**A robot that treats greenhouse crops with UV light at night**

Growers of tomatoes, cucumbers and peppers fight mildew with sprays that leave residues and need labour. They want an autonomous robot that leaves the concrete path at the row ends, drives along the heating pipes between two crop rows, and lights both crop faces with UV-C in one pass. It then moves to the next row by itself. The house is damp, with drips, spray and leaf litter.

UV-C harms eyes and skin, and people may walk into the house. The robot must be safe under ISO 3691-4. A door station in each house can radio a safe "locked and empty" signal. Staff must be able to stop the robot from either end and push it away when it is dead.

The maker is a sheet-metal machine builder. It pays for no press tools or large moulds, only small moulds that its own shop can turn. Plastic pieces made without a mould can be 380 mm long at most.

| Need | Target or limit |
|---|---|
| Volume | 50 a year |
| Pipe rail | 45 to 51 mm pipes, 425 mm between centres; 51 mm end loops lie on the concrete |
| Path at the row ends | 2.5 m wide |
| Length, width, height | at most 1,150 x 800 x 1,900 mm |
| Mass | at most 220 kg |
| Treated height, both sides | 650 to 1,400 mm above the floor |
| Top speed in a locked house | at least 0.9 m/s on concrete, 0.6 m/s on pipes |
| Running time | 5 h at 600 W mean, from 48 V |
| Heaviest lift when changing batteries | 8 kg |
| Pull where staff take hold | 300 N |
| Sideways knock, 1.55 m up | 300 N |
| Person kneeling on it to reach the lamps | 800 N |

# The design

## What the row and the path ask for

The pipes fix the track at 425 mm. The end loop lies on the concrete, so the underside between the wheels must pass over 51 mm, and the robot must climb from floor to pipe unaided. On the path it has to line up with a pair of pipes to within a few millimetres.

I plan on 175 kg, but the pieces add up to about 201 kg, so I size the running gear for 201 kg: 493 N a wheel, and 986 N when only two wheels carry.

| Choice | Options | Decision |
|---|---|---|
| Running gear | Two driven wheels and casters, with rail rollers | Every row change needs two quarter turns, and a sideways error at the pipes means backing off. Loses |
| | Separate floor and rail drives | Twice the drives for the same work. Loses |
| | Four mecanum wheels, a rail roller on each shaft | Moves sideways to the next row and corrects its line directly. **Chosen** |
| Lamps | Six upright lamps | Opposite the end of a tube the crop gets about half the dose, just at the lower leaves. Loses |
| | Four upright, one lying along each side | More light at the lower edge. **Chosen** |
| Battery | One pack of about 25 kg | Over the 8 kg lift. Loses |
| | Six packs of 4.2 kg | **Chosen** |
| Chassis | Rigid | On an uneven floor one wheel hangs, and mecanum steering needs all four. Loses |
| | Rear axle rocking on a pin | **Chosen** |

## One shaft for floor and pipe

Each shaft carries a 140 mm roller inboard and a 203 mm mecanum wheel outboard. The roller's tread is 31.5 mm above the floor, so on a 51 mm pipe the wheels hang 19.5 mm clear. The side plates end at 66 mm, 15 mm over the loop. Flanges outside the pipes guide the robot, with about 8 mm of play a side on 51 mm pipe.

The rear axle rocks 1 degree each way, 5 mm at a wheel, until its cheeks meet the side plates.

**Drive.** A 200 W servo with a 30:1 gearbox gives 0.64 x 30 x 0.9 = 17 N m, and 40 N m peak; the coupling bears 42. At 100 rpm that is 1.06 m/s on the floor and 0.73 m/s on the pipe.

The hardest moment is the loop. A front roller meets it at 37 degrees. With friction 0.5 and its barrels at 45 degrees, each rear wheel can push with 493 x 0.5 x 0.71 = 175 N. That needs 175 x 0.1015 = 18 N m, and the front roller about 11 N m.

An in-line motor does not fit: only 108 mm lies between gearbox flange and centre plane, and the motor with its brake is 165 mm long. The gearbox therefore turns the corner.

**Shaft and bearings.** With two wheels carrying, the 25 mm shaft sees 986 N x 58 mm / 1,250 mm³ = 46 MPa at its keyway, and up to 28 MPa more when the wheel pushes sideways with 986 x 0.5 x 0.71 = 350 N. The outer 6005 bearing takes 986 x 107 / 38 = 2.8 kN, and up to 0.9 kN more from that push, against a static rating of about 6.5 kN.

**Brakes.** 0.4 N m x 30 / 0.1015 m x 4 = 473 N, or about 0.24 g on the floor.

## Keeping people out of the light and the way

Two safety scanners at opposite corners together see all round, but at 465 mm, so they miss a person lying down. They therefore release no speed. Only the door station's signal lifts the limit of 0.3 m/s and allows the lamps to light.

At 0.3 m/s the bumper must do the stopping: 2 mm to trip, 9 mm in 30 ms of reaction and 21 mm of braking at 0.22 g make 32 of its 40 mm. Its rubber stands those 40 mm ahead of the noses; with only 13 mm, a tall obstacle would touch a nose before the robot had stopped. Each bumper rides on two rods through rubber buffers, so a knock on one corner moves that rod alone.

In an open house, sideways travel needs an operator holding a handset button, because the skirts feel nothing. A stop button sits on each end. Another button there frees the brakes from a backup battery, so a dead robot can be pushed by its handle.

## Batteries low, lamps high

Two packs lie between the side plates and four in the box above; all slide out at one end. They hold 6 x 13.5 Ah x 48 V = 3,888 Wh. The lamps take 4 x 55 + 2 x 40 = 300 W and their three ballasts draw up to 3 x 2.5 A x 48 V = 360 W, which leaves at least 240 W for drives and controls.

Above the box a vented neck carries the deck, with a lamp trough along each side and the ballasts between. The lamp frame stands on two 30 x 70 x 2 mm posts. A knock of 300 N at 1,057 mm above the foot, all on one post, gives 317 N m / 6,350 mm³ = 50 MPa.

Ten ribs under the deck's top carry the kneeling person.

## Pieces for fifty robots a year

Fifty a year without press tools means cut and folded sheet, bar work and printed nylon. Folds need reliefs at their corners and room for the bend radius.

| Pieces | Material | Process |
|---|---|---|
| Chassis plates and frames | S235, 3 and 6 mm | laser, folded, welded |
| Rear axle | S355 | sawn tube, laser-cut cheeks, welded, reamed after welding |
| Skirts, bumper bars, face frames | stainless 304 | laser, folded |
| Bearing housings, hubs, rollers | aluminium 6061-T6 | turned, milled |
| Shafts, pivot pin, bumper rods | stainless 303 | turned or faced, ground |
| Roller tyres | polyurethane | moulded on the roller, in a small turned mould |
| Base plate | aluminium 6061-T6, 8 mm | laser, tapped |
| Box and its walls | DC01, S235 | laser, folded, welded |
| Deck tray, ribs, trough ends | aluminium 5052-H32 | laser, folded |
| Deck cover | S235, 3 mm | laser, folded |
| Reflectors | polished aluminium 1050 | laser, folded |
| Posts | S235 tube | sawn, drilled, welded |
| Noses, bumper caps, box corners, sensor pods | PA12 | printed; the nose in three pieces for the 380 mm limit |

Gearmotors, mecanum wheels, bearings, packs with docks, scanners, safety relay, ballasts, lamps and mesh are bought.

## Leads and water

Leads pass between box, bays and deck through three sealed cable entries, and climb to the top pods inside the posts. Two fans blow filtered air into the box, and it leaves by the neck's vents. The posts drain through a notch in each foot, the deck through holes in its tray.

## Building and serving it

1. Weld the chassis and axle, pin the axle in, and fit the bumpers.
2. Bolt each drive into its slot from below, then add rollers and wheels.
3. Fit the lower electrics, base plate, box, neck and deck tray, then troughs and ribs.
4. Bolt on the bare lamp frame, then lower the deck cover over it.
5. Push in the trough lamps and close the deck's ends, then fit upright lamps, guards, control tray, skirts and packs.

The controls stand on one tray that slides out behind a side cover. Upright lamps lift out from the top; a scanner slides out once its deck end is off.

## Check against the brief

- **Rail:** met for 45 to 51 mm pipes, on which the wheels hang 13.5 to 19.5 mm clear; the climb over the loop is to be tested.
- **Path:** met. It turns in 1.26 m, or 2.16 m with a 450 mm stop field all round.
- **Size:** met as drawn, 1,066 x 685 x 1,720 mm; the side feet must keep within the 800 mm too.
- **Mass:** about 201 kg by adding up, and the side feet come on top; to be weighed. At the limit of 220 kg the running gear's loads are 9% higher than reckoned above, and the outer bearing takes (2.8 + 0.9) x 1.09 = 4.0 kN of its 6.5.
- **Treated height:** met for reach, 575 to 1,611 mm on 51 mm pipes laid on the floor. Between 670 and 696 mm the light comes only at a slant; the dose is to be measured.
- **Speed:** met by calculation, 1.06 and 0.73 m/s.
- **Running time:** 3,888 x 0.8 / 600 = 5.2 h; to be tested with aged packs.
- **Battery lift:** met, 4.2 kg.
- **Pull on the handle:** its tube sees at most 300 N x 396 mm / 4 / 375 mm³ = 79 MPa, at mid-span, and stainless 304 yields at about 210 MPa; brackets and cover are to be tested.
- **Knock:** the post bears it, with 50 MPa against a yield of 235 MPa; foot weld and tray are to be tested. A steady 300 N is **missed** on the pipes: about 265 N lifts one side's rollers, as nothing holds the robot down. Each side needs a foot that comes down beside the pipe, close above the ground, and catches the robot; its reach, the ground under it and its way past the loop are to be worked out. On the floor, tipping it takes about 1,972 N x 261 mm / 1,557 mm = 331 N when the barrels bear at their inner ends, and a little less as the rocking axle lets it lean by 1 degree first. That is too near 300 N to count as met until the robot is weighed and its centre of mass found.
- **Kneeling:** about 91 MPa at the cover's inner edge is an estimate, to be tested; only the strips over the two rows of ribs may be knelt on, and the model has no marking for them yet. A 2 mm cover would save about 4 kg but see 91 x (3/2)² = 205 MPa. S235 yields at 235 MPa, too close for a person's weight, so the cover is 3 mm thick.
- **ISO 3691-4:** to be assessed.
- **Pushing it when dead:** the brakes can be freed from either end; the force needed is to be worked out from the gearboxes' back-driving torque.
- **Damp, spray and litter:** not shown. Entries, gasket and filters guard the box, but no sealing is stated for packs, docks, isolator, buttons, presence sensors and light strips; it must be settled with their makers, then tested with spray and litter.
- **Volume:** met; no press tools, one small mould.

The model that follows has no side feet yet, and they hold up its release. All tests named above are still to be made, among them 800 N on the deck cover; so are 300 N on the pipes once the feet are on, and a stop from 0.3 m/s against a tall obstacle.

design.py (build123d, millimetres) builds the pieces and their assembly, and ends with product, the parts list, where each made piece names the folder of its shop programs. Its other words: bodies: what moves as one, the first standing still; joins: how the copies of a body hold; joints: a tree, each at 0 in the pose drawn; stops: copies that meet at the end of a range; rolls: how it runs on the floor; springs: their two ends; cables: drawn only; order: each copy with the way it comes from, and how far; show: about six seconds of the product at work; along: threaded on before the wire is fixed; yearly: how many are made in a year; spec: the ratings, loads, sizes and flows of such a product; drives: what moves each axis. Part 1 of 5:

FILE: design.py
"""Autonomous UV-C robot for greenhouse pipe rails: mecanum base, battery box, lamp deck and lamp frame."""
import functools
import math
from collections import namedtuple

from build123d import *


# ---------------------------------------------------------------- stock and fastenings
THIN, SKIN, SHEET, FRAME, PLATE, SLAB = 1, 1.5, 2, 3, 6, 8  # sheet and plate thicknesses
BEND_R = {THIN: 1, SKIN: 1.5, SHEET: 2, FRAME: 4}  # inside bend radius for each thickness
CLEAR = {3: 3.4, 4: 4.8, 5: 5.8, 6: 7, 8: 9}  # clearance holes, ISO 273; coarse from M4 to M6, for folded and welded work
CLINCH = {3: (4.2, 6.3, 1.5), 4: (5.4, 7.9, 2), 5: (6.4, 8.7, 2), 6: (8.7, 11, 4)}  # self-clinching nuts: shank, body, height
RIVNUT_D, RIVNUT_HEAD, RIVNUT_T, RIVNUT_L, RIVNUT_NECK = 6, 6.9, 0.5, 10, (4.7, 5.5)  # blind rivet nut M4, reduced head
LOCK_WASHER = {6: (6.1, 11.8, 1.6), 10: (10.2, 18.1, 2.2)}  # DIN 127 B
BUTTON_HEAD = {3: 5.7, 4: 7.6, 5: 9.5, 6: 10.5}  # ISO 7380
CAP_HEAD = {4: 7, 5: 8.5, 6: 10, 8: 13, 10: 16}  # ISO 4762
TAPPING_D, TAPPING_L, PILOT_D, BOSS_D = 4.2, 13, 3.2, 11  # screws in printed pieces
PRINT_WALL, LEAD_IN, WELD_GAP, ACCESS_D = 3, 0.5, 0.2, 14
LEAD_HOLE, NOSE_HOLE, TRIM_WALL, TRIM_LIP = 16, 20, 2, 1.5  # grommets and edge trim
GROMMET, GROMMET_FLANGE = {16: (12, 21), 20: (15, 25), 25: (19, 31)}, 2  # by hole: bore, flange
PLUG_D, PLUG_H, PLUG_HOLE = 12, 8, 13  # every lead's plug, and the hole that lets it pass
RIVET_D, RIVET_HOLE, RIVET_HEAD = 3.2, 3.3, (6.7, 1.3)  # blind rivet, dome head
HATCH_SIZE, HATCH_WINDOW, HATCH_PITCH = (236, 116), (200, 88), (218, 90)  # service hatches
THUMB_D, THUMB_L, THUMB_HEAD, THUMB_COLLAR = 4, 8, (16, 3.5), (8, 6)  # DIN 464 M4
KEEPER_D, KEEPER_L, KEEPER_HEAD, KEEPER_NECK = 5, 7, (11, 2.7), (7, 2.5)  # shoulder screw DIN 923 M5

# ---------------------------------------------------------------- chassis; heights from the floor
AXLE_X, WHEEL_D, WHEEL_W = 190, 203, 78
AXLE_Z = WHEEL_D / 2
WALL_Y, WALL_LOW, ROOF_Z = 160, 66, 296  # side plates: inner face, lower edge; top of the chassis
RAMP_X, RAMP_Z = 260, 82  # the lower edge passes 15 over a rail's 51 end loop, and rises from here to the bumper's underside
FLOOR_Z, FLOOR_X, SILL_LOW = 150, 393, 126  # floor of the battery bay
BULKHEAD_X, FENDER_X = 127, 405
MOTOR_WAY, MOTOR_WAY_SIZE, WAY_R = (102, 88), (36, 48), 12  # motor leads through the floor
SENSOR_WAY_Z, SENSOR_WAY_SIZE = 176, (36, 30)  # sensor leads past the bulkheads
SKIRT_X, SKIRT_TOP_X, SKIRT_FOOT_X = 435, 411, 322
SKIRT_Y, SKIRT_TOP_Y, SKIRT_LIP_Y = 340, 295, 252
SKIRT_LOW, SKIRT_CORNER_Z, SKIRT_CREASE_Z = 35, 62, 243
SKIRT_SECTION = [(SKIRT_Y, SKIRT_LOW), (SKIRT_Y, SKIRT_CREASE_Z), (SKIRT_TOP_Y, ROOF_Z + SHEET), (SKIRT_LIP_Y, ROOF_Z + SHEET)]
SKIRT_SIDE_SCREW, SKIRT_SLOPE_SCREW_X, SKIRT_TOP_SCREW = (368, 107), 296, (394, 270)
FENDER_LEG_W, FENDER_LEG_LOW, FENDER_LIP_Z = 36, 90, 218  # frame under the skirt
FENDER_CREASE_Z = 228
REAR_WALL_X, BAY_HATCH_Z = -385, 222
STRUT_LEG, STRUT_Z = 30, 100  # backs the skirt between the wheels

# ---------------------------------------------------------------- rear axle: it rocks on a pin, so that all four wheels carry on an uneven floor
AXLE_BEAM_X, AXLE_BEAM_SECTION, AXLE_BEAM_R, VENT_D = -95, (40, 60), 6, 6
CHEEK_OUTLINE, CHEEK_R = [(-246, WALL_LOW), (-246, 160), (-150, 160), (-128, 138), (-66, 138), (-66, WALL_LOW)], 5
ROCK_GAP = 3  # between each cheek and the side plate that stops it: a wheel rises or sinks 5
ROCK = math.floor(100 * math.degrees(math.asin(ROCK_GAP / (WALL_Y + PLATE)))) / 100
PIVOT_X, PIVOT_D, PIVOT_SPIGOT, PIVOT_PLAY, PIVOT_END_PLAY, PIVOT_PROUD, TOMMY_D = -123, 20, 16, 0.04, 0.5, 14, 6
BUSH_OD, BUSH_L, BUSH_FLANGE, BUSH_WALL = 23, 21.5, 30, 1.5
SLEEVE_D, SLEEVE_L, SLEEVE_AT = 35, 110, PIVOT_END_PLAY + BUSH_WALL
PIVOT_SPAN = SLEEVE_L + 2 * SLEEVE_AT
PIVOT_START, PIVOT_END = LEAD_IN - PLATE, PIVOT_SPAN + PLATE + PIVOT_PROUD
PIVOT_OUT = [(PIVOT_SPIGOT - PIVOT_PLAY, 0), (PIVOT_D - PIVOT_PLAY, PIVOT_END)]
HANGER_LOW, HANGER_FOOT, HANGER_TOP, HANGER_END_Z = 78, 25, 60, 117
SWING_NOTCHES = [(124, 28), (44, 112)]  # in the floor, over the cheek and over the housing

# ---------------------------------------------------------------- drive, with lengths outward from the side plate's inner face
BEARING_D, BEARING_OD, BEARING_W, BEARING_AT = 25, 47, 12, (18, 56)  # 6005-2RS
CLIP_AT = BEARING_AT[1] + BEARING_W
CLIP_T, CLIP_GROOVE_D, CLIP_GROOVE_W = 1.75, 49.5, 1.85  # DIN 472 for a 47 bore
GEARBOX_AT, GEARBOX_SQUARE, GEARBOX_PILOT, GEARBOX_PCD, GEARBOX_SHAFT = -52, 60, 50, 70, 14  # 60 frame servo flange
GEARBOX_FLANGE, GEARBOX_AXIS, GEARBOX_SHAFT_L, MOTOR_REACH = 12, -70, 29, 195
MOTOR_PLUGS = [(105, -28), (135, -12)]  # mouths of the power and the encoder socket
SNOUT_D, SNOUT_END, FLANGE_D, FLANGE_T, BELL_D, FLANGE_PCD = 58, 74, 112, 12, 84, 92
FLANGE_FLAT = AXLE_Z - WALL_LOW  # clears the loop of a rail that lies on the floor
FLANGE_ANGLES, COUNTERBORE_M5 = (-30, 30, 90, 150, 210), (9.5, 6)
HOUSING_OUT = [(BELL_D, -FLANGE_T), (FLANGE_D, 0), (SNOUT_D, SNOUT_END)]  # each step: diameter, where it ends
HOUSING_IN = [(GEARBOX_PILOT, 10), (42, BEARING_AT[0]), (BEARING_OD, SNOUT_END)]
COUPLING_D, COUPLING_AT, COUPLING_L, COUPLING_BORE, COUPLING_GRIP = 40, -42, 50, 20, 19
CLAMP_X, CLAMP_AT, CLAMP_SEAT, CLAMP_KEY_HOLE = 14.5, (-29, -5), 6.5, 6  # the coupling's two M6 clamp screws sweep 46
SHAFT_START, SHAFT_END, SEAT_PRESS, SLIP = -11, 152, 0.01, 0.03
SHAFT_OUT = [(COUPLING_BORE - SLIP, 16), (BEARING_D + SEAT_PRESS, BEARING_AT[0] + BEARING_W), (31, BEARING_AT[1]),
             (BEARING_D + SEAT_PRESS, CLIP_AT), (BEARING_D - SLIP, SHAFT_END)]
SHAFT_THREAD, SHAFT_THREAD_L, SHAFT_DRILL_L = 10, 26, 31
Key = namedtuple("Key", "width height length depth hub_depth middle shaft")  # DIN 6885 A
WHEEL_KEY, COUPLING_KEY = Key(8, 7, 70, 4, 3.3, 108, BEARING_D), Key(6, 6, 14, 3.5, 2.8, -1, COUPLING_BORE)
TREAD_D, TREAD_AT, TREAD_END, RIM_D, RIM_END, RIM_LEAD, ROLLER_BORE = 140, 12, 80, 170, 90, 4, 64  # 51 pipes at 425 centres
HUB_D, HUB_END, ROLLER_PCD, ROLLER_BOLTS = 116, 92, 92, 6
TYRE_T, ROLLER_WEB = 6, 8
DRUM_D, WEB_AT = TREAD_D - 2 * TYRE_T, TREAD_END - ROLLER_WEB
HUB_OUT = [(31, 76), (56, TREAD_END), (HUB_D - 0.1, RIM_END), (50, HUB_END)]
HUB_IN = [(BEARING_D, HUB_END)]
ROLLER_IN = [(HUB_D, WEB_AT), (ROLLER_BORE, TREAD_END), (HUB_D, RIM_END)]
BARRELS, BARREL_D, BARREL_END_D, BARREL_L, BARREL_PIN = 10, 32, 22, 84, 8  # mecanum rollers
WHEEL_DISC_D, WHEEL_DISC_AT, WHEEL_HUB_D, WHEEL_SEAT = 136, 30, 60, 23
END_WASHER, ROLLER_WASHER = (10.5, 32, 6), (6.4, 18, 1.6)  # bore, outside, thickness; the second is ISO 7093 M6

# ---------------------------------------------------------------- bumpers
BUMPER_BACK, BUMPER_FRONT, BUMPER_Y, BUMPER_Z, BUMPER_H, BUMPER_TRAVEL = 462, 508, 306, 115, 62, 40  # the rubber stands its whole travel ahead of the noses
EDGE_H, EDGE_OUT, EDGE_LIP, EDGE_SCREW_Y, EDGE_SCREW_UP = 28, 24, 27, 146, 19
CAP_W, CAP_OUT, CAP_PLUG, CAP_PROUD = 26, 7, 22, 2
ROD_D, ROD_Y, ROD_PLAY, ROD_THREAD_L, ROD_DRILL_L = 12, 140, 0.08, 21, 25
# Each rod carries the bar on a rubber buffer, so a knock on one corner moves that rod alone and nothing jams
BUFFER_D, BUFFER_H, BUFFER_PLATE, BUFFER_STUD, BUFFER_BUSH = 20, 20, 2, 18, (9.4, 6)
WAVE_WASHER, GUIDE_WASHER = (6.4, 12, 0.5), (5.3, 15, 1)  # DIN 137 M6, ISO 7093 M5
GUIDE_X, GUIDE_L, GUIDE_W, GUIDE_LOW, GUIDE_H, GUIDE_SCREW = 308, 80, 38, 17, 46, (25, 19)
ROD_L = BUMPER_FRONT - SHEET - BUFFER_H - GUIDE_X
SWITCH_SIZE, SWITCH_X, SWITCH_PITCH, SWITCH_GAP = (12, 32, 10), 301, 22, 1  # it opens after 2 of the bumper's travel
COLLAR_HUB = GUIDE_X - SWITCH_X + SWITCH_SIZE[0] / 2 + SWITCH_GAP
COLLAR_L = COLLAR_HUB + 3
COLLAR_OUT = [(37, -COLLAR_HUB), (18, 0)]  # the disc that the switch sees, and the hub that stops on the guide
SPRING_WIRE, SPRING_D, SPRING_COILS, SPRING_FREE = 1.2, 16, 14, 132  # 14 N at rest, 30 N home
SPRING_L = ROD_L - GUIDE_L
RANGER_SIZE, RANGER_X, RANGER_PITCH = (36, 24, 56), 350, 26

# ---------------------------------------------------------------- middle box; heights from the base plate's top
BOX_Z = ROOF_Z + SLAB
BASE_X, BASE_Y, BASE_SCREW_X, BASE_SCREW_Y = 410, 250, (-290, 0, 290), 236
BOX_X, BOX_Y, BOX_H, BOX_GAP, COVER_PLAY = 334, 256, 129, 2, 0.2
NEAR_Y, BOX_LIP_Y = BOX_Y - SHEET - COVER_PLAY, 242  # the near wall lies behind its cover; both walls end in a lip
GASKET_W, GASKET_T, GASKET_X, GASKET_R = BASE_Y - BOX_LIP_Y, 3, -406, 33  # under lips, corners and rear panel, squeezed by a third
SIDE_WINDOW, SIDE_WINDOW_X, SIDE_WINDOW_Z = (418, 96), -95, 66  # behind the side cover
COVER_RETURN_Y, COVER_RETURN_TOP, COVER_SLIDE = 234, 111, 7  # the cover slides back on to its hooks
COVER_TAB_Z, COVER_SCREW_Y, COVER_SCREW_Z = (36, 96), 242, (46, 86)
COVER_HOOK_Z, COVER_HOOK = (36, 93), [(4, 0), (24, 0), (24, 11), (-6, 11), (-6, 4), (-3, 2.5), (4, 2.5)]  # from the window's rear edge
CARRIER_X, CARRIER_Y, CARRIER_H = (-295, 105), (-218, -182, 20, 40), 15  # control tray: front edge, its two risers, back edge
CARRIER_SCREW_X, THUMB_Y, KEEPER_Y, CARRIER_PULL, CARRIER_LIFT = (-240, 50), -206, 34, 12, 20
BOX_WINDOW, BOX_WINDOW_X, END_WINDOW = (390, 340), -90, (310, 76)
BOX_HATCH_X, BOX_HATCH_Z = (-212, 26), 62  # on the far side
DOCK_WALL_X, WALL_FOOT, WALL_SCREW_IN, WALL_SCREW_Y = 144, 34, 20, (-100, 0, 100)
PACK_L, PACK_W, PACK_H, PACK_RAKE, PACK_NOSE_R = 260, 84, 112, 22, 24
PACK_UPPER_Y, PACK_LOWER_Y = (-189, -63, 63, 189), (-92, 92)
PACK_SCREWS, PACK_BUTTON = [(213, 89), (233, 64)], (226, 30)
DOCK_L, DOCK_W, DOCK_H, DOCK_BACK, DOCK_FLOOR = 118, 96, 121, 8, 4
LATCH_Z, LATCH_SECTION, LATCH_END, HOOK_X, HOOK_DEEP, HOOK_RAMP = 72, (5, 24), 262, 196, 4, 9  # a thumb pushes its tip aside with 17 N
DOCK_SCREWS, DOCK_PLUG_Z, DOCK_PLUG_D = [(-32, 30), (32, 92)], 100, 16
CORNER_L, CORNER_Y, CORNER_R, CORNER_TAB = 71, 178, 35, 20
CORNER_SCREW_Y, CORNER_SCREW_Z, PANEL_SCREW_Y = 232, 35, 167
CORNER_MID = BOX_GAP + BOX_H / 2
FAN_SIZE, FAN_T, FAN_PITCH, FAN_Y, FAN_HOLE = 80, 25, 71.5, 117, 72
ISOLATOR_Y, CHARGE_Y, INLET_D, INLET_FLANGE, INLET_PITCH, INLET_DEEP = -40, 40, 46, 70, 54, 42
FILTER_SIZE, FILTER_T, FILTER_CORNER = 79, 6, 13  # mat outside each fan
FILTER_COVER, FILTER_BARB = (83, 13), (20, 0.5)  # across and high; long and deep
LOUVRES, LOUVRE_SIZE, LOUVRE_PITCH = 8, (68, 4), 8
HOOD_X, HOOD_LIP, HOOD_FLANGE_Y, HOOD_FLANGE_H, HOOD_SCREW = 385, 16, 130, 23, (110, 17)

# ---------------------------------------------------------------- neck; heights from the top of the box
NECK_Z = BOX_Z + BOX_H
NECK_X, NECK_Y, NECK_H, NECK_FLANGE = 333, 215, 56, 35
NECK_SCREW_Y, NECK_FOOT_X, NECK_TOP_X = 194, (-280, 0, 280), (-235, -80, 80, 235)
NECK_END_SCREW_X, NECK_END_SCREW_Y = 312, (-150, -50, 50, 150)
SHELF_X, SHELF_Y = 400, 254
VENTS, VENT_X, VENT_PITCH, VENT_SIZE, VENT_LEAN = 10, 175, 15, (30, 5), 30
SCREEN_SIZE = (166, 38, 1)  # behind the vents
CAMERA_SIZE, CAMERA_Z, CAMERA_PITCH = (90, 25, 25), 36, 102
SCANNER_AT, SCANNER_D, SCANNER_H = (375, -212), (56, 48), 95  # it looks along the neck's end and along its side
SCANNER_BODY, SCANNER_TOP, SCANNER_PITCH = (80, 80, 53), 99, 50  # the body of a type 3 safety scanner stands up into the deck
SCANNER_SLOT = (334, 166, 253, 46)  # through shelf and tray, open to the end: from x, between these y, so high in the tray's end
HOLDER_Y, HOLDER_LOW, HOLDER_SCREW_Y, HOLDER_SCREW_Z = -136, (8, 42), (-143, -157), 25
HOLDER_OUTLINE = [(340, 8), (358, 8), (358, 42), (410, 54), (410, 84), (340, 84)]

# ---------------------------------------------------------------- deck; heights from the tray's underside
DECK_Z = NECK_Z + NECK_H
DECK_X, DECK_TOP_X, DECK_Y, DECK_TOP_Y = 454, 444, 265, 233
DECK_LOW, DECK_CREASE, DECK_H = 11, 89, 173
DECK_SIDE = [(DECK_Y, DECK_LOW), (DECK_Y, DECK_CREASE), (DECK_TOP_Y, DECK_H)]
DECK_SCREW_X, DECK_SCREW_Z, DECK_SLOT, DECK_SLOT_SIZE = (-392, 0, 392), 26, (427, 67), (26, 12)
TRAY_SIDE_H, TRAY_END_H, TRAY_END_Y, TRAY_RELIEF = 41, 86, 184, 11
EAR_L, EAR_H, DRAIN_AT, DRAIN_D = 14, 24, (425, 100), 8  # tray and deck end are screwed together behind each slot
END_LOW, END_NOTCH, END_SCREWS = -11, (150, 14), [(-172, 78), (172, 78), (-172, 55), (172, 55), (-105, 20), (0, 20), (105, 20)]
TROUGH_X, TROUGH_LOW, TROUGH_TOP = 370, 66, 162
REFLECTOR_SECTION = [(232, 163), (184, 141), (168, 108), (180, 77), (214, 65), (261, 65)]
TROUGH_END_OUTLINE = [(110, 0), (162, 0), (162, 47), (254, 47), (261, 55), (261, 86), (231.5, 164), (182, 145), (110, 44)]
TROUGH_FOOT, TROUGH_SCREW_Y, TROUGH_LAMP_AT = 28, (122, 150), (222, 100)
REFLECTOR_SCREW_X, REFLECTOR_SCREW_IN = 193, 10
SUPPORT_W, SUPPORT_Y, SUPPORT_FOOT, SUPPORT_SCREW_Y = 20, 184, 38, 156  # carries the reflector at each of its screws
RIBS, RIB_PITCH, RIB_FOOT, RIB_TOP, RIB_SCREW_IN, RIB_SCREW_Y = 5, 150, 26, 22, 16, (116, 150)  # under each side of the deck's top, which bears a knee of 800 N
RIB_FOOT_Y, RIB_TOP_Y, RIB_SLIDE = (104, 186), (68, 212), 24
RIB_OUTER, RIB_INNER = [(186, 64), (176, 72), (163, 108), (181, 144), (212, 157)], [(68, 155), (104, 110)]  # round the reflector; over the leads
NOSE_LOW, NOSE_TIP_Z, NOSE_CREST_X = 115, 163, 456
NOSE_JOINT_Y = 165  # the nose is printed in three pieces
NOSE_ROWS = [(0, 482, 492, 192), (85, 480, 492, 190), (165, 472, 491, 184), (225, 461, 486, 178), (258, 454, 472, 174)]  # y, chin, tip, crest
NOSE_SCREW_Y, NOSE_SCREW_UP = (40, 140, 180, 210), 68
NOTCH_Y, NOTCH_X, STOP_X, RESET_D, RESET_X, RESET_Z = 62, 480, 463, 12, 454, 181
STOP_D, STOP_TRAVEL, STOP_SEAT, STOP_THREAD_L, STOP_DEEP, STOP_BLOCK = 16, 4, 3.5, 9.5, 28, 18  # behind the head
NOSE_LIGHT_Y, NOSE_LIGHT_Z, NOSE_LIGHT_TAPER, NOSE_LIGHT_T = 205, (124, 141), 40, 3
NOSE_LIGHT_DEEP = 31  # from the deck's end to the back of the strip, where its lead enters
NOSE_WAYS = [(0, 65), (-122, 43), (108, 68), (-108, 68)]  # leads of stop button, light, reset button and brake button
HANDLE_D, HANDLE_WALL, HANDLE_X, HANDLE_Y, HANDLE_LEAN, HANDLE_UP, HANDLE_DOWN, HANDLE_R = 20, 1.5, 392, 198, 28, 66, 17, 30
HANDLE_HOLE, BRACKET_W, BRACKET_FLAT, BRACKET_TIP, BRACKET_SCREW_X = (27, 22), 40, 28, 16, 429
STAY_FOOT, STAY_TOP_Z = (405, 92), 895

# ---------------------------------------------------------------- lamp frame; heights from the top of the deck
TOWER_Z = DECK_Z + DECK_H
TOWER_X, TOWER_Y, TOWER_TOP_Y, TOWER_CREASE, TOWER_H = 368, 72, 42, 948, 1038
WINDOW_X, WINDOW_H, RETURN_Y, RETURN_TOP, RETURN_RELIEF = 330, 930, 19, 30, 4
FASCIA_LAP = 20  # the sloping top is a sheet of its own, lapped over the frame
FACE_SCREW_Y, FACE_SCREW_Z = 26, (55, 480)
POST_SECTION, POST_WALL, POST_R, POST_TOP = (30, 70), 2, 4, 1036
POST_OUT = TOWER_X - SKIN - RIVNUT_T
POST_IN = POST_OUT - POST_SECTION[0]
POST_LOW = FRAME + SLAB - DECK_H
POST_WAY_LOW, POST_WAY_TOP = -115, 992
FOOT_X, FOOT_Y, FOOT_BOLT_X, FOOT_BOLT_Y = (324, 400), 76, (351, 385), 60
FOOT_DRAIN_L, FOOT_DRAIN_W = 22, 8  # notch under the post's inner wall, by which its hollow drains on to the tray
OPENING_Y, CHANNEL_DEEP, CHANNEL_TAB, CHANNEL_SCREW = 62, 22, (60, 26), (17, 15)
CHANNEL_X = POST_IN - RIVNUT_T
SEAL_GAP, SEAL_SQUEEZE, SEAL_LIP, SEAL_H = 3, 0.8, 4, 17  # between lamp channel and cover
CHANNEL_Y, CHANNEL_RIVETS, CHANNEL_RIVET_PITCH, CHANNEL_RIVET_Z = OPENING_Y - SEAL_GAP, 7, 100, -11
LIGHT_NOTCH = (372, 36)  # the cover lifts off past the post lights
BEAM_Y, BEAM_Z, BEAM_H = 60, 932, 38
LAMP_X, LAMP_D, LAMP_CAP, LAMP_L, TROUGH_LAMP_L = (-225, -75, 75, 225), 15, (19, 25), 960, 740  # T5, four pins at one end
SOCKET_D, SOCKET_H, SOCKET_SEAT, SOCKET_NECK, SOCKET_NECK_L, GROMMET_HOLE = 24, 26, 10, 12, 12, 25
MESH_WIRE, MESH_PITCH, MESH_ROWS, MESH_COLUMNS, MESH_LOW, MESH_X = 2.5, (101.6, 50.8), 18, 6, 36, 346
POST_LIGHT_Z, POST_LIGHT_ROW, POST_LIGHT_GAP, POST_LIGHT_END = (98, 920), (7, 3), 12, 18
POST_LIGHT_SCREW_Z, POST_LIGHT_BRIDGE = (512, 912), 10
POST_COVER_W, POST_COVER_Z, POST_COVER_SCREW = 35, (30, 94), (12, 40)
POST_WINDOW_Z, POST_WINDOW_D = 70, 22  # to draw the leads down
ANTENNA_SIZE, ANTENNA_AT = (12, 60, 3), (-15, 1000)
POD_L, POD_Y, POD_FRONT_Y, POD_LOW, POD_TOP, POD_CHAMFER, POD_R = 56, 44, 34, 921, 1035, 30, 12
POD_SCREW_Z, POD_TONGUE = (968, 1016), 32
LID_X, LID_TOP_Y, LID_LOW, LID_H, LID_SCREW_X = 352, 24, 1040, 1054, 344

# ---------------------------------------------------------------- electrics: size, and sockets on the top face
Unit = namedtuple("Unit", "size sockets")
UNIT_FOOT, UNIT_FOOT_T = 14, 3
CONTROLLER = Unit((120, 100, 32), [(45, -15), (-45, -15), (45, 1), (-45, 1), (0, -32), (20, 30), (-20, 30), (0, 30)])
CONVERTER = Unit((130, 90, 40), [(50, -25), (50, 25), (-50, -25), (-50, 0), (-50, 25)])
BACKUP = Unit((120, 80, 50), [(-40, 20), (-40, -20), (0, 20), (40, 20), (40, -20)])
BASE_JUNCTION = Unit((150, 44, 22), [(x, y) for x in (60, 35, -35, -60) for y in (11, -11)] + [(10, 0), (-10, 0)])
FUSE_BLOCK = Unit((200, 50, 35), [(x, -14) for x in range(90, -91, -20)])
CONTACTOR = Unit((50, 50, 55), [(-15, 14), (15, 14), (-15, -2), (15, -2), (0, -16)])
PRECHARGE = Unit((70, 40, 35), [(-22, 0), (22, 0), (0, -8)])
BUSBAR = Unit((140, 30, 25), [(x, 0) for x in range(-60, 61, 30)])
RELAY = Unit((120, 70, 60), [(x, y) for y in (20, -20) for x in (-40, 0, 40)])
EXTENSION = Unit((60, 70, 60), [(x, y) for y in (24, 8, -8, -24) for x in (-14, 14)])
RADIO = Unit((70, 56, 30), [(-15, 0), (15, 0)])
COMPUTER = Unit((140, 110, 45), [(x, y) for y in (40, 18) for x in range(-44, 45, 22)])
GYRO = Unit((36, 36, 16), [(0, 0)])
BALLAST = Unit((200, 50, 35), [(-85, 12), (85, 12), (-45, -12), (45, -12), (0, -12)])
DECK_JUNCTION = Unit((200, 44, 22), [(x, y) for y in (11, -11) for x in range(-90, 91, 18)])
BOARD_SIZE, BOARD_T, BOARD_HOLE, BOARD_PITCH, BOARD_AT, STANDOFF_H = (120, 80), 1.6, 3.2, (110, 70), (-52, -136), 10
BOARD_PLUGS = [(-38, -29), (-17, -29), (8, -29), (36, -29), (-30, 29), (30, 29)]  # supply, serial, base, deck, two fans
# Sealed cable entries: frame, cut-out under it, pitch of its screws, and x, y and diameter of each lead
Entry = namedtuple("Entry", "size way pitch leads")
ENTRY_H = 17
DECK_ENTRY = Entry((147, 58), (112, 36), (130, 35), [(-42, 9, 6), (-42, -9, 5), (-21, -9, 3), (0, 9, 8), (0, -9, 3), (21, -9, 5), (42, -9, 5), (-21, 9, 4), (21, 9, 6)])
BASE_ENTRY = DECK_ENTRY._replace(leads=[(42, 9, 8), (42, -9, 8), (21, 9, 8), (21, -9, 8), (-42, 9, 5), (-42, -9, 6), (-21, -9, 6), (0, -9, 4), (-21, 9, 4), (0, 9, 4)])
REAR_ENTRY = Entry((99, 58), (65, 36), (83, 32), [(-21, 0, 6), (21, 0, 5), (0, -9, 4), (0, 9, 4)])


# ================================================================ helpers
UP, DOWN, AHEAD, BACK, LEFT, RIGHT = (0, 0, 1), (0, 0, -1), (1, 0, 0), (-1, 0, 0), (0, 1, 0), (0, -1, 0)
ON = (Align.CENTER, Align.CENTER, Align.MIN)
UNDER = (Align.CENTER, Align.CENTER, Align.MAX)
FRONT = Plane.XZ  # sketches in x and z; extrusions run to -y
SIGNS = (1, -1)


def at(x, y, z, way=UP, x_dir=None):
    """A place whose z axis looks along way: for a screw, the way that its head faces."""
    return Location(Plane((x, y, z), x_dir=x_dir, z_dir=way))


def spread(copies, places):
    return [copy * place for copy in copies for place in places]


def behind(places, grip):
    """Places of the nuts for screws through a grip."""
    return [place * Pos(0, 0, -grip) * Rot(180, 0, 0) for place in places]


def circle_of(pcd, angles, z, way=UP):
    return [at(pcd / 2 * math.cos(math.radians(a)), pcd / 2 * math.sin(math.radians(a)), z, way) for a in angles]


def holes(places, d, reach=8):
    """Holes that run this far to both sides of each place."""
    with Locations(*places):
        Cylinder(d / 2, 2 * reach, mode=Mode.SUBTRACT)


def inset(points, t):
    """The line that runs t to the left of a line."""
    points = [Vector(p) for p in points]
    left = [Vector(a.Y - b.Y, b.X - a.X).normalized() for a, b in zip(points, points[1:])]
    moved = [p + (a + b) * (t / (1 + a.dot(b))) for p, a, b in zip(points, left[:1] + left, left + left[-1:])]
    return [(p.X, p.Y) for p in moved]


def bent(points, t):
    """Section of a folded sheet: the points run along one face, and the metal lies to their left."""
    back = inset(points, t)
    with BuildSketch() as section:
        Polygon(*points, *back[::-1], align=None)
        for k in range(1, len(points) - 1):
            a, b, c = (Vector(p) for p in points[k - 1:k + 2])
            inner, outer = (back[k], points[k]) if (b - a).cross(c - b).Z > 0 else (points[k], back[k])
            for corner, radius in ((inner, BEND_R[t]), (outer, BEND_R[t] + t)):
                fillet(section.vertices().sort_by_distance((*corner, 0))[0], radius)
    return section.sketch


def fold(plane, points, t, half):
    """A folded sheet that runs half to each side of the plane of its section."""
    extrude(plane * bent(points, t), amount=half, both=True)


def mirrored(points):
    """Half an outline, and its other half across the second axis."""
    return [*points, *[(-u, v) for u, v in points[::-1]]]


def side_slope(a, b):
    """Plane of a side's sloping face from a up to b (y, z): y runs up the slope, z outward. And the slope's length."""
    run = Vector(0, b[0] - a[0], b[1] - a[1])
    return Plane((0, *a), x_dir=BACK, z_dir=(0, run.Z, -run.Y)), run.length


def end_slope(a, b):
    """The same for an end's sloping face, from a up to b (x, z)."""
    run = Vector(b[0] - a[0], 0, b[1] - a[1])
    return Plane((a[0], 0, a[1]), x_dir=LEFT, z_dir=(run.Z, 0, -run.X)), run.length


def trim_slope(plane, length, low, high, deep, sides=SIGNS, start=2):
    """Cuts a sloping face back from the half width low to high, square to the sheet."""
    with BuildSketch(plane.offset(1)) as offcut:
        for s in sides:
            Polygon((s * low, start), (s * high, length - 3), (s * high, length + deep), (s * (low + 5), length + deep), (s * (low + 5), start), align=None)
    extrude(offcut.sketch, amount=deep, dir=-plane.z_dir, mode=Mode.SUBTRACT)


def stepped(start, steps, inside=False):
    """Outline (r, z) of turned steps, with a lead-in on every outer corner."""
    out = -1 if inside else 1
    line, z = [(steps[0][0] / 2 - out * LEAD_IN, start), (steps[0][0] / 2, start + LEAD_IN)], start
    for (d, z), (after, _) in zip(steps, steps[1:]):
        r, then = d / 2, after / 2
        if abs(then - r) < LEAD_IN:
            line += [(r, z), (then, z + LEAD_IN)]
        elif (then - r) * out > 0:
            line += [(r, z), (then - out * LEAD_IN, z), (then, z + LEAD_IN)]
        else:
            line += [(r, z - LEAD_IN), (r - out * LEAD_IN, z), (then, z)]
    d, z = steps[-1]
    return line + [(d / 2, z - LEAD_IN), (d / 2 - out * LEAD_IN, z)]


def turn(outside, inside=None):
    """Revolves an outer and an inner outline about z."""
    inside = inside or [(0, outside[0][1]), (0, outside[-1][1])]
    with BuildSketch(FRONT) as section:
        Polygon(*outside, *inside[::-1], align=None)
    revolve(section.sketch, Axis.Z)


def tapped_end(place, d, pitch, thread, drilled):
    """A blind thread with its core hole and the drill's point."""
    core = (d - pitch) / 2
    with BuildSketch(Plane(place * FRONT.location)) as section:
        Polygon((0, 0), (d / 2, 0), (d / 2, -thread), (core, -thread), (core, -drilled), (0, -drilled - core / math.tan(math.radians(59))), align=None)
    revolve(section.sketch, Axis(place), mode=Mode.SUBTRACT)


def hub_keyway(key, z0, z1):
    with Locations((0, 0, z0)):
        Box(key.shaft / 2 + key.hub_depth, key.width, z1 - z0, align=(Align.MIN, Align.CENTER, Align.MIN), mode=Mode.SUBTRACT)


def windows(places, size, r):
    """Rounded windows through the wall that lies under each place."""
    with BuildSketch() as window:
        RectangleRounded(*size, r)
    for place in places:
        extrude(place * window.sketch, amount=SLAB, dir=-Plane(place).z_dir, mode=Mode.SUBTRACT)


def unit_feet(unit):
    return [at(s * (unit.size[0] + UNIT_FOOT) / 2, 0, UNIT_FOOT_T) for s in SIGNS]


def entry_screws(entry):
    return [at(e * entry.pitch[0] / 2, s * entry.pitch[1] / 2, ENTRY_H) for e in SIGNS for s in SIGNS]


# ================================================================ where pieces and screws lie
BOTH = [Location(), Rot(0, 0, 180)]  # the far side or the front end, and the other one
ON_BOX, ON_NECK, ON_DECK, ON_TOWER = (Pos(0, 0, z) for z in (BOX_Z, NECK_Z, DECK_Z, TOWER_Z))
NECKS, DECKS, TOWERS = (spread([level], BOTH) for level in (ON_NECK, ON_DECK, ON_TOWER))

WHEELS = {"front left": (1, 1), "rear right": (-1, -1), "front right": (1, -1), "rear left": (-1, 1)}
DRIVES = [at(e * AXLE_X, s * WALL_Y, AXLE_Z, (0, s, 0), (-s, 0, 0)) for e, s in WHEELS.values()]
FRONT_LEFT, REAR_LEFT = DRIVES[0], DRIVES[3]
ACROSS = [Location(), Pos(0, -2 * WALL_Y - PLATE, 0)]  # the far plate, and the near one
PIVOT = at(PIVOT_X, 0, AXLE_Z, AHEAD, LEFT)
PIVOT_BUSHES = [PIVOT * at(0, 0, SLEEVE_AT, DOWN, AHEAD), PIVOT * Pos(0, 0, SLEEVE_AT + SLEEVE_L)]
PIVOT_WASHER = PIVOT * at(0, 0, -PLATE, DOWN)
TOMMY_HOLE = at(0, 0, PIVOT_END - PIVOT_PROUD / 2, AHEAD)
CLAMP_SCREWS = [at(CLAMP_X, -CLAMP_SEAT, z, RIGHT) for z in CLAMP_AT]
GEARMOTORS = [at(e * AXLE_X, s * (WALL_Y + GEARBOX_AT), AXLE_Z, (0, s, 0), (e, 0, 0)) for e, s in WHEELS.values()]
MECANUMS = spread(DRIVES, [Pos(0, 0, HUB_END + WHEEL_W / 2)])
FLANGE_SCREWS = circle_of(FLANGE_PCD, FLANGE_ANGLES, PLATE)
GEARBOX_TAPS, GEARBOX_SCREWS = (circle_of(GEARBOX_PCD, range(45, 360, 90), z) for z in (0, -COUNTERBORE_M5[1]))
ROLLER_SCREWS = circle_of(ROLLER_PCD, range(30, 360, 360 // ROLLER_BOLTS), WEB_AT, DOWN)
ROLLER_WASHERS = spread(DRIVES, ROLLER_SCREWS)


def key_seat(key):
    return at(key.shaft / 2 - key.depth, 0, key.middle, AHEAD, UP)


def barrel_places(hand):
    return [Rot(0, 0, 360 * k / BARRELS - 90) * at((WHEEL_D - BARREL_D) / 2, 0, 0, (0, hand, 1), AHEAD) for k in range(BARRELS)]


BARREL_PLACES = [spread([wheel], barrel_places(e * s)) for wheel, (e, s) in zip(MECANUMS, WHEELS.values())]

SKIRT_SLOPE, SKIRT_SLOPE_L = side_slope(*SKIRT_SECTION[1:3])
SKIRT_SCREWS = ([at(s * SKIRT_SIDE_SCREW[0], SKIRT_Y, SKIRT_SIDE_SCREW[1], LEFT) for s in SIGNS]
                + [SKIRT_SLOPE.location * Pos(k * SKIRT_SLOPE_SCREW_X, SKIRT_SLOPE_L / 2) for k in (-1, 0, 1)]
                + [at(s * SKIRT_TOP_SCREW[0], SKIRT_TOP_SCREW[1], ROOF_Z + SHEET) for s in SIGNS])
BASE_SCREWS = [at(x, BASE_SCREW_Y, BOX_Z) for x in BASE_SCREW_X]
MOTOR_WAYS = [Pos(e * MOTOR_WAY[0], s * MOTOR_WAY[1], FLOOR_Z) for e, s in WHEELS.values()]
SIDE_HATCH, REAR_HATCH = at(0, WALL_Y + PLATE, BAY_HATCH_Z, LEFT, AHEAD), at(REAR_WALL_X, 0, BAY_HATCH_Z, BACK, LEFT)
BAY_HATCHES = spread(BOTH, [SIDE_HATCH]) + [REAR_HATCH]
BOX_HATCHES = [at(x, BOX_Y, BOX_HATCH_Z, LEFT, AHEAD) for x in BOX_HATCH_X]
HATCH_SCREWS = [at(e * HATCH_PITCH[0] / 2, s * HATCH_PITCH[1] / 2, SHEET) for e in SIGNS for s in SIGNS]

BUMPERS = spread(BOTH, [Pos(BUMPER_FRONT, 0, BUMPER_Z)])
ROD_SCREWS = [at(0, s * ROD_Y, 0, AHEAD) for s in SIGNS]
RODS = spread(BOTH, [at(GUIDE_X, s * ROD_Y, BUMPER_Z, AHEAD) for s in SIGNS])
BUFFERS = spread(RODS, [Pos(0, 0, ROD_L)])
EDGE_SCREWS = [at(FRAME, k * EDGE_SCREW_Y, EDGE_SCREW_UP, AHEAD) for k in (-1, 0, 1)]
CAPS = [at(0, s * BUMPER_Y, 0, (0, s, 0), AHEAD) for s in SIGNS]
CAP_SCREWS = [at(FRAME, 2 * s * EDGE_SCREW_Y, EDGE_SCREW_UP, AHEAD) for s in SIGNS]
GUIDES = spread(BOTH, [at(e * (GUIDE_X + GUIDE_L / 2), WALL_Y, BUMPER_Z, RIGHT, AHEAD) for e in SIGNS])
GUIDE_SCREWS = [at(s * GUIDE_SCREW[0], GUIDE_SCREW[1], GUIDE_W) for s in SIGNS]
SWITCHES = spread(BOTH, [at(e * SWITCH_X, WALL_Y, BUMPER_Z, RIGHT, AHEAD) for e in SIGNS])
SWITCH_SCREWS = [at(0, s * SWITCH_PITCH / 2, SWITCH_SIZE[2]) for s in SIGNS]
RANGERS = spread(BOTH, [at(e * RANGER_X, WALL_Y + PLATE, SENSOR_WAY_Z, LEFT, BACK) for e in SIGNS])
RANGER_SCREWS = [at(s * RANGER_PITCH / 2, 0, -PLATE, DOWN) for s in SIGNS]

UPPER_DOCKS = [Pos(DOCK_WALL_X, y, 0) for y in PACK_UPPER_Y]
LOWER_DOCKS = [Pos(BULKHEAD_X, y, FLOOR_Z) for y in PACK_LOWER_Y]
DOCKS = spread([ON_BOX], UPPER_DOCKS) + LOWER_DOCKS
DOCK_BOLTS = [at(-FRAME, y, z, BACK) for y, z in DOCK_SCREWS]
DOCK_PLUG = at(0, 0, DOCK_PLUG_Z, BACK)
END_WALL_SCREWS = [at(WALL_SCREW_IN - BOX_X, y, FRAME) for y in WALL_SCREW_Y]
DOCK_WALL_SCREWS = [at(DOCK_WALL_X - WALL_SCREW_IN, y, FRAME) for y in WALL_SCREW_Y]
WALL_SCREWS = END_WALL_SCREWS + DOCK_WALL_SCREWS
CORNERS = [at(-BOX_X, 0, CORNER_MID, (0, 0, -s), BACK) for s in SIGNS]
CORNER_SCREWS = [at(-FRAME, CORNER_SCREW_Y, s * CORNER_SCREW_Z, BACK) for s in SIGNS]
PANEL_SCREWS = [at(CORNER_L, PANEL_SCREW_Y, s * CORNER_SCREW_Z, AHEAD) for s in SIGNS]
FANS = [at(SHEET - BOX_X - CORNER_L, s * FAN_Y, CORNER_MID, AHEAD, LEFT) for s in SIGNS]
FAN_SCREWS = [at(e * FAN_PITCH / 2, s * FAN_PITCH / 2, -SHEET - FRAME, DOWN) for e in SIGNS for s in SIGNS]
FILTERS = [at(-BOX_X - CORNER_L, s * FAN_Y, CORNER_MID, BACK, LEFT) for s in SIGNS]
SIDE_COVER_SCREWS = [at(BOX_X + SHEET, -COVER_SCREW_Y, z, AHEAD) for z in COVER_SCREW_Z]
COVER_HOOKS = [Pos(SIDE_WINDOW_X - SIDE_WINDOW[0] / 2, SHEET - BOX_Y, z) for z in COVER_HOOK_Z]
THUMB_SCREWS, KEEPERS = [at(x, THUMB_Y, SHEET) for x in CARRIER_SCREW_X], [at(x, KEEPER_Y, 0) for x in CARRIER_SCREW_X]
ISOLATOR, CHARGE_SOCKET = INLETS = [at(-BOX_X - CORNER_L, y, CORNER_MID, BACK, RIGHT) for y in (ISOLATOR_Y, CHARGE_Y)]
INLET_SCREWS = [at(s * INLET_PITCH / 2, s * INLET_PITCH / 2, 4) for s in SIGNS]

NECK_SCREWS = [at(x, NECK_SCREW_Y, FRAME) for x in NECK_FOOT_X] + [at(NECK_END_SCREW_X, y, FRAME) for y in NECK_END_SCREW_Y]
HOOD_SCREWS = [at(NECK_X + SHEET, s * HOOD_SCREW[0], HOOD_SCREW[1], AHEAD) for s in SIGNS]
CAMERA = at(NECK_X, 0, CAMERA_Z, AHEAD, LEFT)
CAMERA_SCREWS = [at(s * CAMERA_PITCH / 2, 0, FRAME) for s in SIGNS]
SCREEN = at(VENT_X, NECK_Y - FRAME, NECK_H / 2, RIGHT, AHEAD)
SCANNER = at(*SCANNER_AT, SCANNER_TOP, DOWN, AHEAD)
SCANNER_SCREWS = [at(s * SCANNER_PITCH / 2, -SCANNER_BODY[1] / 2 - SHEET, SCANNER_BODY[2] / 2, RIGHT) for s in SIGNS]
SCANNER_PLUGS = [at(-SCANNER_BODY[0] / 2, 0, z, BACK) for z in (26, 10)]  # data; supply, field choice and safety outputs
HOLDER_SCREWS = [at(NECK_X + SHEET, y, HOLDER_SCREW_Z, AHEAD) for y in HOLDER_SCREW_Y]

TRAY_SCREWS = [at(x, NECK_SCREW_Y, FRAME) for x in NECK_TOP_X]
FOOT_BOLTS = [at(x, s * FOOT_BOLT_Y, FRAME + SLAB) for x in FOOT_BOLT_X for s in SIGNS]
DECK_SCREWS = [at(x, DECK_Y, DECK_SCREW_Z, LEFT) for x in DECK_SCREW_X]
EAR_SCREWS = [at(DECK_SLOT[0], s * (DECK_Y - FRAME), DECK_SLOT[1], (0, s, 0)) for s in SIGNS]
RIB_PLACES = [Pos((k - RIBS // 2) * RIB_PITCH, 0, 0) for k in range(RIBS)]
RIB_SCREWS = [at(FRAME / 2 - RIB_SCREW_IN, y, 2 * FRAME) for y in RIB_SCREW_Y]
END_PANEL_SCREWS = [at(DECK_X, y, z, AHEAD) for y, z in END_SCREWS]
FOOT_SCREWS = [at(e * (TROUGH_X + TROUGH_FOOT - 9), y, FRAME + SHEET) for e in SIGNS for y in TROUGH_SCREW_Y]
SUPPORTS = [Pos(e * REFLECTOR_SCREW_X, 0, 0) for e in SIGNS]
FACET, _ = side_slope(REFLECTOR_SECTION[4], REFLECTOR_SECTION[3])
REFLECTOR_SCREW, SUPPORT_SCREW = FACET.location * Pos(0, REFLECTOR_SCREW_IN, THIN), at(0, SUPPORT_SCREW_Y, FRAME + SHEET)
TROUGH_SCREWS = FOOT_SCREWS + spread(SUPPORTS, [SUPPORT_SCREW])
TROUGH_SOCKET = at(TROUGH_X, *TROUGH_LAMP_AT, BACK)
TROUGH_GROMMET = at(-TROUGH_X - SHEET, *TROUGH_LAMP_AT, BACK)
END_SLOPE, END_SLOPE_L = end_slope((DECK_X, DECK_CREASE), (DECK_TOP_X, DECK_H))
NOSE_SCREWS = [END_SLOPE.location * at(s * y, NOSE_SCREW_UP, -SHEET, DOWN) for y in NOSE_SCREW_Y for s in SIGNS]
NOSE_WAY_PLACES = [END_SLOPE.location * Pos(y, up) for y, up in NOSE_WAYS]
STOP = Pos(STOP_X, 0, DECK_H)
RESET, RELEASE = BUTTONS = [at(RESET_X, s * NOTCH_Y, RESET_Z, (0, -s, 0)) for s in SIGNS]  # the second frees the brakes
HANDLE = Pos(HANDLE_X, 0, DECK_H) * Rot(0, HANDLE_LEAN, 0) * Pos(0, 0, -HANDLE_DOWN)
HANDLE_FEET = [HANDLE * Pos(0, s * HANDLE_Y, 0) for s in SIGNS]
BRACKET_SCREWS = [at(BRACKET_SCREW_X, s * HANDLE_Y, DECK_H) for s in SIGNS]
DECK_EYES = [at(STAY_FOOT[0], s * STAY_FOOT[1], DECK_H, UP, LEFT) for s in SIGNS]

FASCIA, FASCIA_L = side_slope((TOWER_Y, TOWER_CREASE), (TOWER_TOP_Y, TOWER_H))
CHANNEL_SCREWS = [at(CHANNEL_X - SKIN, s * CHANNEL_SCREW[0], CHANNEL_SCREW[1], BACK) for s in SIGNS]
CHANNEL_RIVET_PLACES = [at((k - CHANNEL_RIVETS // 2) * CHANNEL_RIVET_PITCH, CHANNEL_Y + SKIN, CHANNEL_RIVET_Z, LEFT) for k in range(CHANNEL_RIVETS)]
LAMP_SOCKETS = [at(x, 0, SKIN - CHANNEL_DEEP) for x in LAMP_X]
LAMP_GROMMETS = [at(x, 0, BEAM_Z + SHEET) for x in LAMP_X]
SOCKETS = spread([ON_TOWER], LAMP_SOCKETS) + spread(DECKS, [TROUGH_SOCKET])
FACE_SCREWS = [at(TOWER_X, s * FACE_SCREW_Y, z, AHEAD) for z in FACE_SCREW_Z for s in SIGNS]
POST_EYES = [at(TOWER_X, s * FACE_SCREW_Y, STAY_TOP_Z, AHEAD, LEFT) for s in SIGNS]
POD_SEATS = [at(POST_OUT + RIVNUT_T, 0, z, AHEAD) for z in POD_SCREW_Z]
POD_SCREWS = spread(POD_SEATS, [Pos(0, 0, 5.5)])
PRESENCE = at(TOWER_X + POD_L - POD_CHAMFER / 2, 0, POD_LOW + POD_CHAMFER / 2, (1, 0, -1))
LID_SCREW = at(LID_SCREW_X, 0, LID_H)
POST_LIGHT_LEAD = at(POST_OUT, 0, POST_LIGHT_Z[0] + POST_LIGHT_END / 2, AHEAD)
LIGHT_SCREWS = [at(POST_OUT + POST_LIGHT_ROW[1], 0, z, AHEAD) for z in POST_LIGHT_SCREW_Z]
COVER_SCREWS = [at(TOWER_X, s * POST_COVER_SCREW[0], POST_COVER_SCREW[1], AHEAD) for s in SIGNS]
ANTENNA = at(TOWER_X + POD_L - PRINT_WALL, *ANTENNA_AT, BACK, LEFT)
POST_NUTS = spread(FACE_SCREWS + POST_EYES + CHANNEL_SCREWS + COVER_SCREWS, [Pos(0, 0, -SKIN - RIVNUT_T)]) + spread(POD_SEATS, [Pos(0, 0, -RIVNUT_T)])
POST_WAYS = [at(POST_IN, 0, POST_WAY_LOW, BACK), at(POST_OUT, 0, POST_WAY_TOP, AHEAD)]
POST_HOLES = [(POST_NUTS, RIVNUT_D), (LIGHT_SCREWS, 3), ([POST_LIGHT_LEAD], PLUG_HOLE), (POST_WAYS, LEAD_HOLE), ([at(POST_OUT, 0, POST_WINDOW_Z, AHEAD)], POST_WINDOW_D)]

CONTROLLERS = spread(BOTH, [Pos(0, 95, FLOOR_Z)])
CONVERTERS = [Pos(-275, s * 52, FLOOR_Z) for s in SIGNS]  # 24 V, 12 V
BASE_JUNCTION_AT = Pos(0, 0, FLOOR_Z)

# Fuses and contactors stand behind the box's two hatches; ballasts and deck junction lie under the lamp channel, which lifts out
FUSE_BLOCK_AT, BUSBAR_AT, PRECHARGE_AT = (Pos(x, y, BOX_Z) for x, y in [(-12, 205), (-12, 150), (-140, 88)])
CONTACTORS = [Pos(x, y, BOX_Z) for x, y in [(-255, 205), (-172, 205), (-172, 140), (-255, 140)]]  # two main, lamps, charge
GYRO_AT = Pos(-65, 85, BOX_Z) * Rot(0, 0, 90)
ENTRY, BASE_ENTRY_AT, REAR_ENTRY_AT = Pos(0, 0, DECK_Z + FRAME), Pos(34, 72, BOX_Z), Pos(-248, 73, BOX_Z)
# All the controls stand on the control tray, which comes out through the window behind the side cover
BACKUP_AT, EXTENSION_AT, RELAY_AT, COMPUTER_AT = (Pos(x, y, BOX_Z + CARRIER_H) for x, y in [(-218, -24), (-96, -24), (27, -24), (-207, -123)])
RADIO_AT = Pos(58, -123, BOX_Z + CARRIER_H) * Rot(0, 0, 90)
*BALLASTS, DECK_JUNCTION_AT = (Pos(e * 195, s * 32, DECK_Z + FRAME) for e, s in [(-1, -1), (1, -1), (-1, 1), (1, 1)])
FLOOR_UNIT_SCREWS = spread(CONTROLLERS, unit_feet(CONTROLLER)) + spread(CONVERTERS, unit_feet(CONVERTER)) + spread([BASE_JUNCTION_AT], unit_feet(BASE_JUNCTION))
PLATE_UNIT_SCREWS = [place * foot for place, unit in [(FUSE_BLOCK_AT, FUSE_BLOCK), (BUSBAR_AT, BUSBAR), (PRECHARGE_AT, PRECHARGE), (GYRO_AT, GYRO),
                                                      *[(c, CONTACTOR) for c in CONTACTORS]] for foot in unit_feet(unit)]
CONTROL_SCREWS = [place * foot for place, unit in [(BACKUP_AT, BACKUP), (EXTENSION_AT, EXTENSION), (RELAY_AT, RELAY), (COMPUTER_AT, COMPUTER), (RADIO_AT, RADIO)] for foot in unit_feet(unit)]
BASE_ENTRY_SCREWS = spread([BASE_ENTRY_AT], entry_screws(BASE_ENTRY)) + spread([REAR_ENTRY_AT], entry_screws(REAR_ENTRY))
TRAY_UNIT_SCREWS = spread(BALLASTS, unit_feet(BALLAST)) + spread([DECK_JUNCTION_AT], unit_feet(DECK_JUNCTION))
BOARD = Pos(*BOARD_AT, BOX_Z + CARRIER_H + STANDOFF_H) * Rot(0, 0, 180)
BOARD_SCREWS = [at(e * BOARD_PITCH[0] / 2, s * BOARD_PITCH[1] / 2, BOARD_T) for e in SIGNS for s in SIGNS]
STANDOFFS = [place * Pos(0, 0, -BOARD_T - STANDOFF_H) for place in spread([BOARD], BOARD_SCREWS)]


# ================================================================ chassis
def cheek_shape():
    with BuildSketch() as shape:
        Polygon(*CHEEK_OUTLINE[::-1], align=None)
        fillet(shape.vertices().filter_by_position(Axis.Y, AXLE_Z, ROOF_Z), CHEEK_R)
    return shape.sketch


def drive_slot():
    """The slot that a drive goes up into from below."""
    with BuildSketch() as slot:
        SlotCenterToCenter(2 * (AXLE_Z - WALL_LOW), SNOUT_D + 0.4, rotation=90)
    return slot.sketch


def make_side_plate():
    stop, top = BUMPER_BACK - BUMPER_TRAVEL, ROOF_Z - FRAME
    with BuildSketch() as room:  # for the rear axle's cheek
        add(cheek_shape())
        offset(amount=ROCK_GAP)
    with BuildPart() as plate:
        with BuildSketch(FRONT.offset(-WALL_Y - PLATE)):
            Polygon(*mirrored([(RAMP_X, WALL_LOW), (stop, RAMP_Z), (stop, FLOOR_Z), (SKIRT_X - SHEET, FLOOR_Z), (SKIRT_X - SHEET, FENDER_CREASE_Z), (SKIRT_TOP_X - 1, top)]), align=None)
            add(room.sketch, mode=Mode.SUBTRACT)
            with Locations((AXLE_X, WALL_LOW)):
                add(drive_slot(), mode=Mode.SUBTRACT)
        extrude(amount=PLATE)
        holes(spread([FRONT_LEFT], FLANGE_SCREWS), CLEAR[6])
        holes(spread(GUIDES[:2], GUIDE_SCREWS), 5, GUIDE_W + PLATE + 1)
        holes(spread(SWITCHES[:2], SWITCH_SCREWS), 3, SWITCH_SIZE[2] + PLATE + 1)
        holes(spread(RANGERS[:2], RANGER_SCREWS), CLEAR[3])
        holes(RANGERS[:2], PLUG_HOLE)
        windows([SIDE_HATCH], HATCH_WINDOW, WAY_R)
        holes(spread([SIDE_HATCH], HATCH_SCREWS), 5)
    return plate.part


def make_fender_frame():
    _, crease, shoulder, _ = inset(SKIRT_SECTION, SHEET)
    with BuildPart() as frame:
        fold(Plane.YZ, [(crease[0], FENDER_LEG_LOW), crease, shoulder, (WALL_Y, ROOF_Z)], FRAME, FENDER_X)
        with BuildSketch(FRONT.offset(-SKIRT_Y)) as arch:  # wheel arch between two legs
            with Locations((0, FENDER_LIP_Z)):
                Rectangle(2 * FENDER_X + 2, FENDER_LIP_Z, align=(Align.CENTER, Align.MAX))
                with GridLocations(2 * SKIRT_SIDE_SCREW[0], 0, 2, 1):
                    Rectangle(FENDER_LEG_W, FENDER_LIP_Z, align=(Align.CENTER, Align.MAX), mode=Mode.SUBTRACT)
        extrude(arch.sketch, amount=PLATE, dir=RIGHT, mode=Mode.SUBTRACT)
        holes(SKIRT_SCREWS, CLINCH[5][0])
        holes(BASE_SCREWS, CLINCH[6][0], SLAB + FRAME + 1)
    return frame.part


def make_floor():
    with BuildPart() as floor:
        fold(FRONT, mirrored([(FLOOR_X, SILL_LOW), (FLOOR_X, FLOOR_Z)]), FRAME, WALL_Y)
        with BuildSketch(Plane.XY.offset(FLOOR_Z)):
            with Locations(*[(AXLE_X, s * WALL_Y) for s in SIGNS]):  # round the axle housings
                RectangleRounded(72, 2 * FLANGE_T + 4, 3)
            with Locations(*[(-AXLE_X, s * WALL_Y) for s in SIGNS]):
                for size in SWING_NOTCHES:
                    RectangleRounded(*size, 3)
            with GridLocations(2 * SWITCH_X, 2 * WALL_Y, 2, 2):  # bumper switch leads
                RectangleRounded(16, 2 * PLUG_HOLE, 3)
        extrude(amount=-FRAME, mode=Mode.SUBTRACT)
        windows(MOTOR_WAYS, MOTOR_WAY_SIZE, WAY_R)
        holes(FLOOR_UNIT_SCREWS, CLINCH[4][0])
    return floor.part


def make_bulkhead():
    with BuildPart() as bulkhead:
        with BuildSketch(Plane.YZ.offset(BULKHEAD_X - FRAME)):
            with Locations((0, FLOOR_Z)):
                Rectangle(2 * WALL_Y, ROOF_Z - FRAME - FLOOR_Z, align=(Align.CENTER, Align.MIN))
            with Locations(*[(s * WALL_Y, SENSOR_WAY_Z) for s in SIGNS]):
                RectangleRounded(*SENSOR_WAY_SIZE, 3, mode=Mode.SUBTRACT)
        extrude(amount=FRAME)
        holes(spread(LOWER_DOCKS, DOCK_BOLTS), CLEAR[4])
        holes(spread(LOWER_DOCKS, [DOCK_PLUG]), DOCK_PLUG_D + 4)
    return bulkhead.part


def make_rear_wall():
    with BuildPart() as wall:
        with Locations((REAR_WALL_X, 0, FLOOR_Z)):
            Box(PLATE, 2 * WALL_Y, ROOF_Z - FRAME - FLOOR_Z, align=(Align.MIN, Align.CENTER, Align.MIN))
        windows([REAR_HATCH], HATCH_WINDOW, WAY_R)
        holes(spread([REAR_HATCH], HATCH_SCREWS), 5)
    return wall.part


def make_hatch():
    with BuildPart() as hatch:
        with BuildSketch():
            RectangleRounded(*HATCH_SIZE, 6)
        extrude(amount=SHEET)
        holes(HATCH_SCREWS, CLEAR[5])
    return hatch.part


def make_skirt_strut():
    root, tip, half = WALL_Y + PLATE, SKIRT_Y - SHEET - LEAD_IN, STRUT_LEG / 2
    with BuildPart() as strut:
        fold(FRONT.offset(-(root + tip) / 2), [(half, STRUT_Z), (-half, STRUT_Z), (-half, STRUT_Z - STRUT_LEG)], FRAME, (tip - root) / 2)
    return strut.part


def make_skirt():
    with BuildPart() as skirt:
        fold(Plane.YZ, SKIRT_SECTION, SHEET, SKIRT_X)
        trim_slope(SKIRT_SLOPE, SKIRT_SLOPE_L, SKIRT_X, SKIRT_TOP_X, 60)
        with BuildSketch(FRONT.offset(-SKIRT_Y)) as corners:
            for e in SIGNS:
                Polygon((e * SKIRT_FOOT_X, SKIRT_LOW), (e * SKIRT_X, SKIRT_LOW), (e * SKIRT_X, SKIRT_CORNER_Z), align=None)
        extrude(corners.sketch, amount=SHEET, dir=RIGHT, mode=Mode.SUBTRACT)
        fillet(skirt.edges().filter_by(Axis.Y).filter_by_position(Axis.Z, SKIRT_LOW, SKIRT_CORNER_Z), 12)
        holes(SKIRT_SCREWS, CLEAR[5])
    return skirt.part
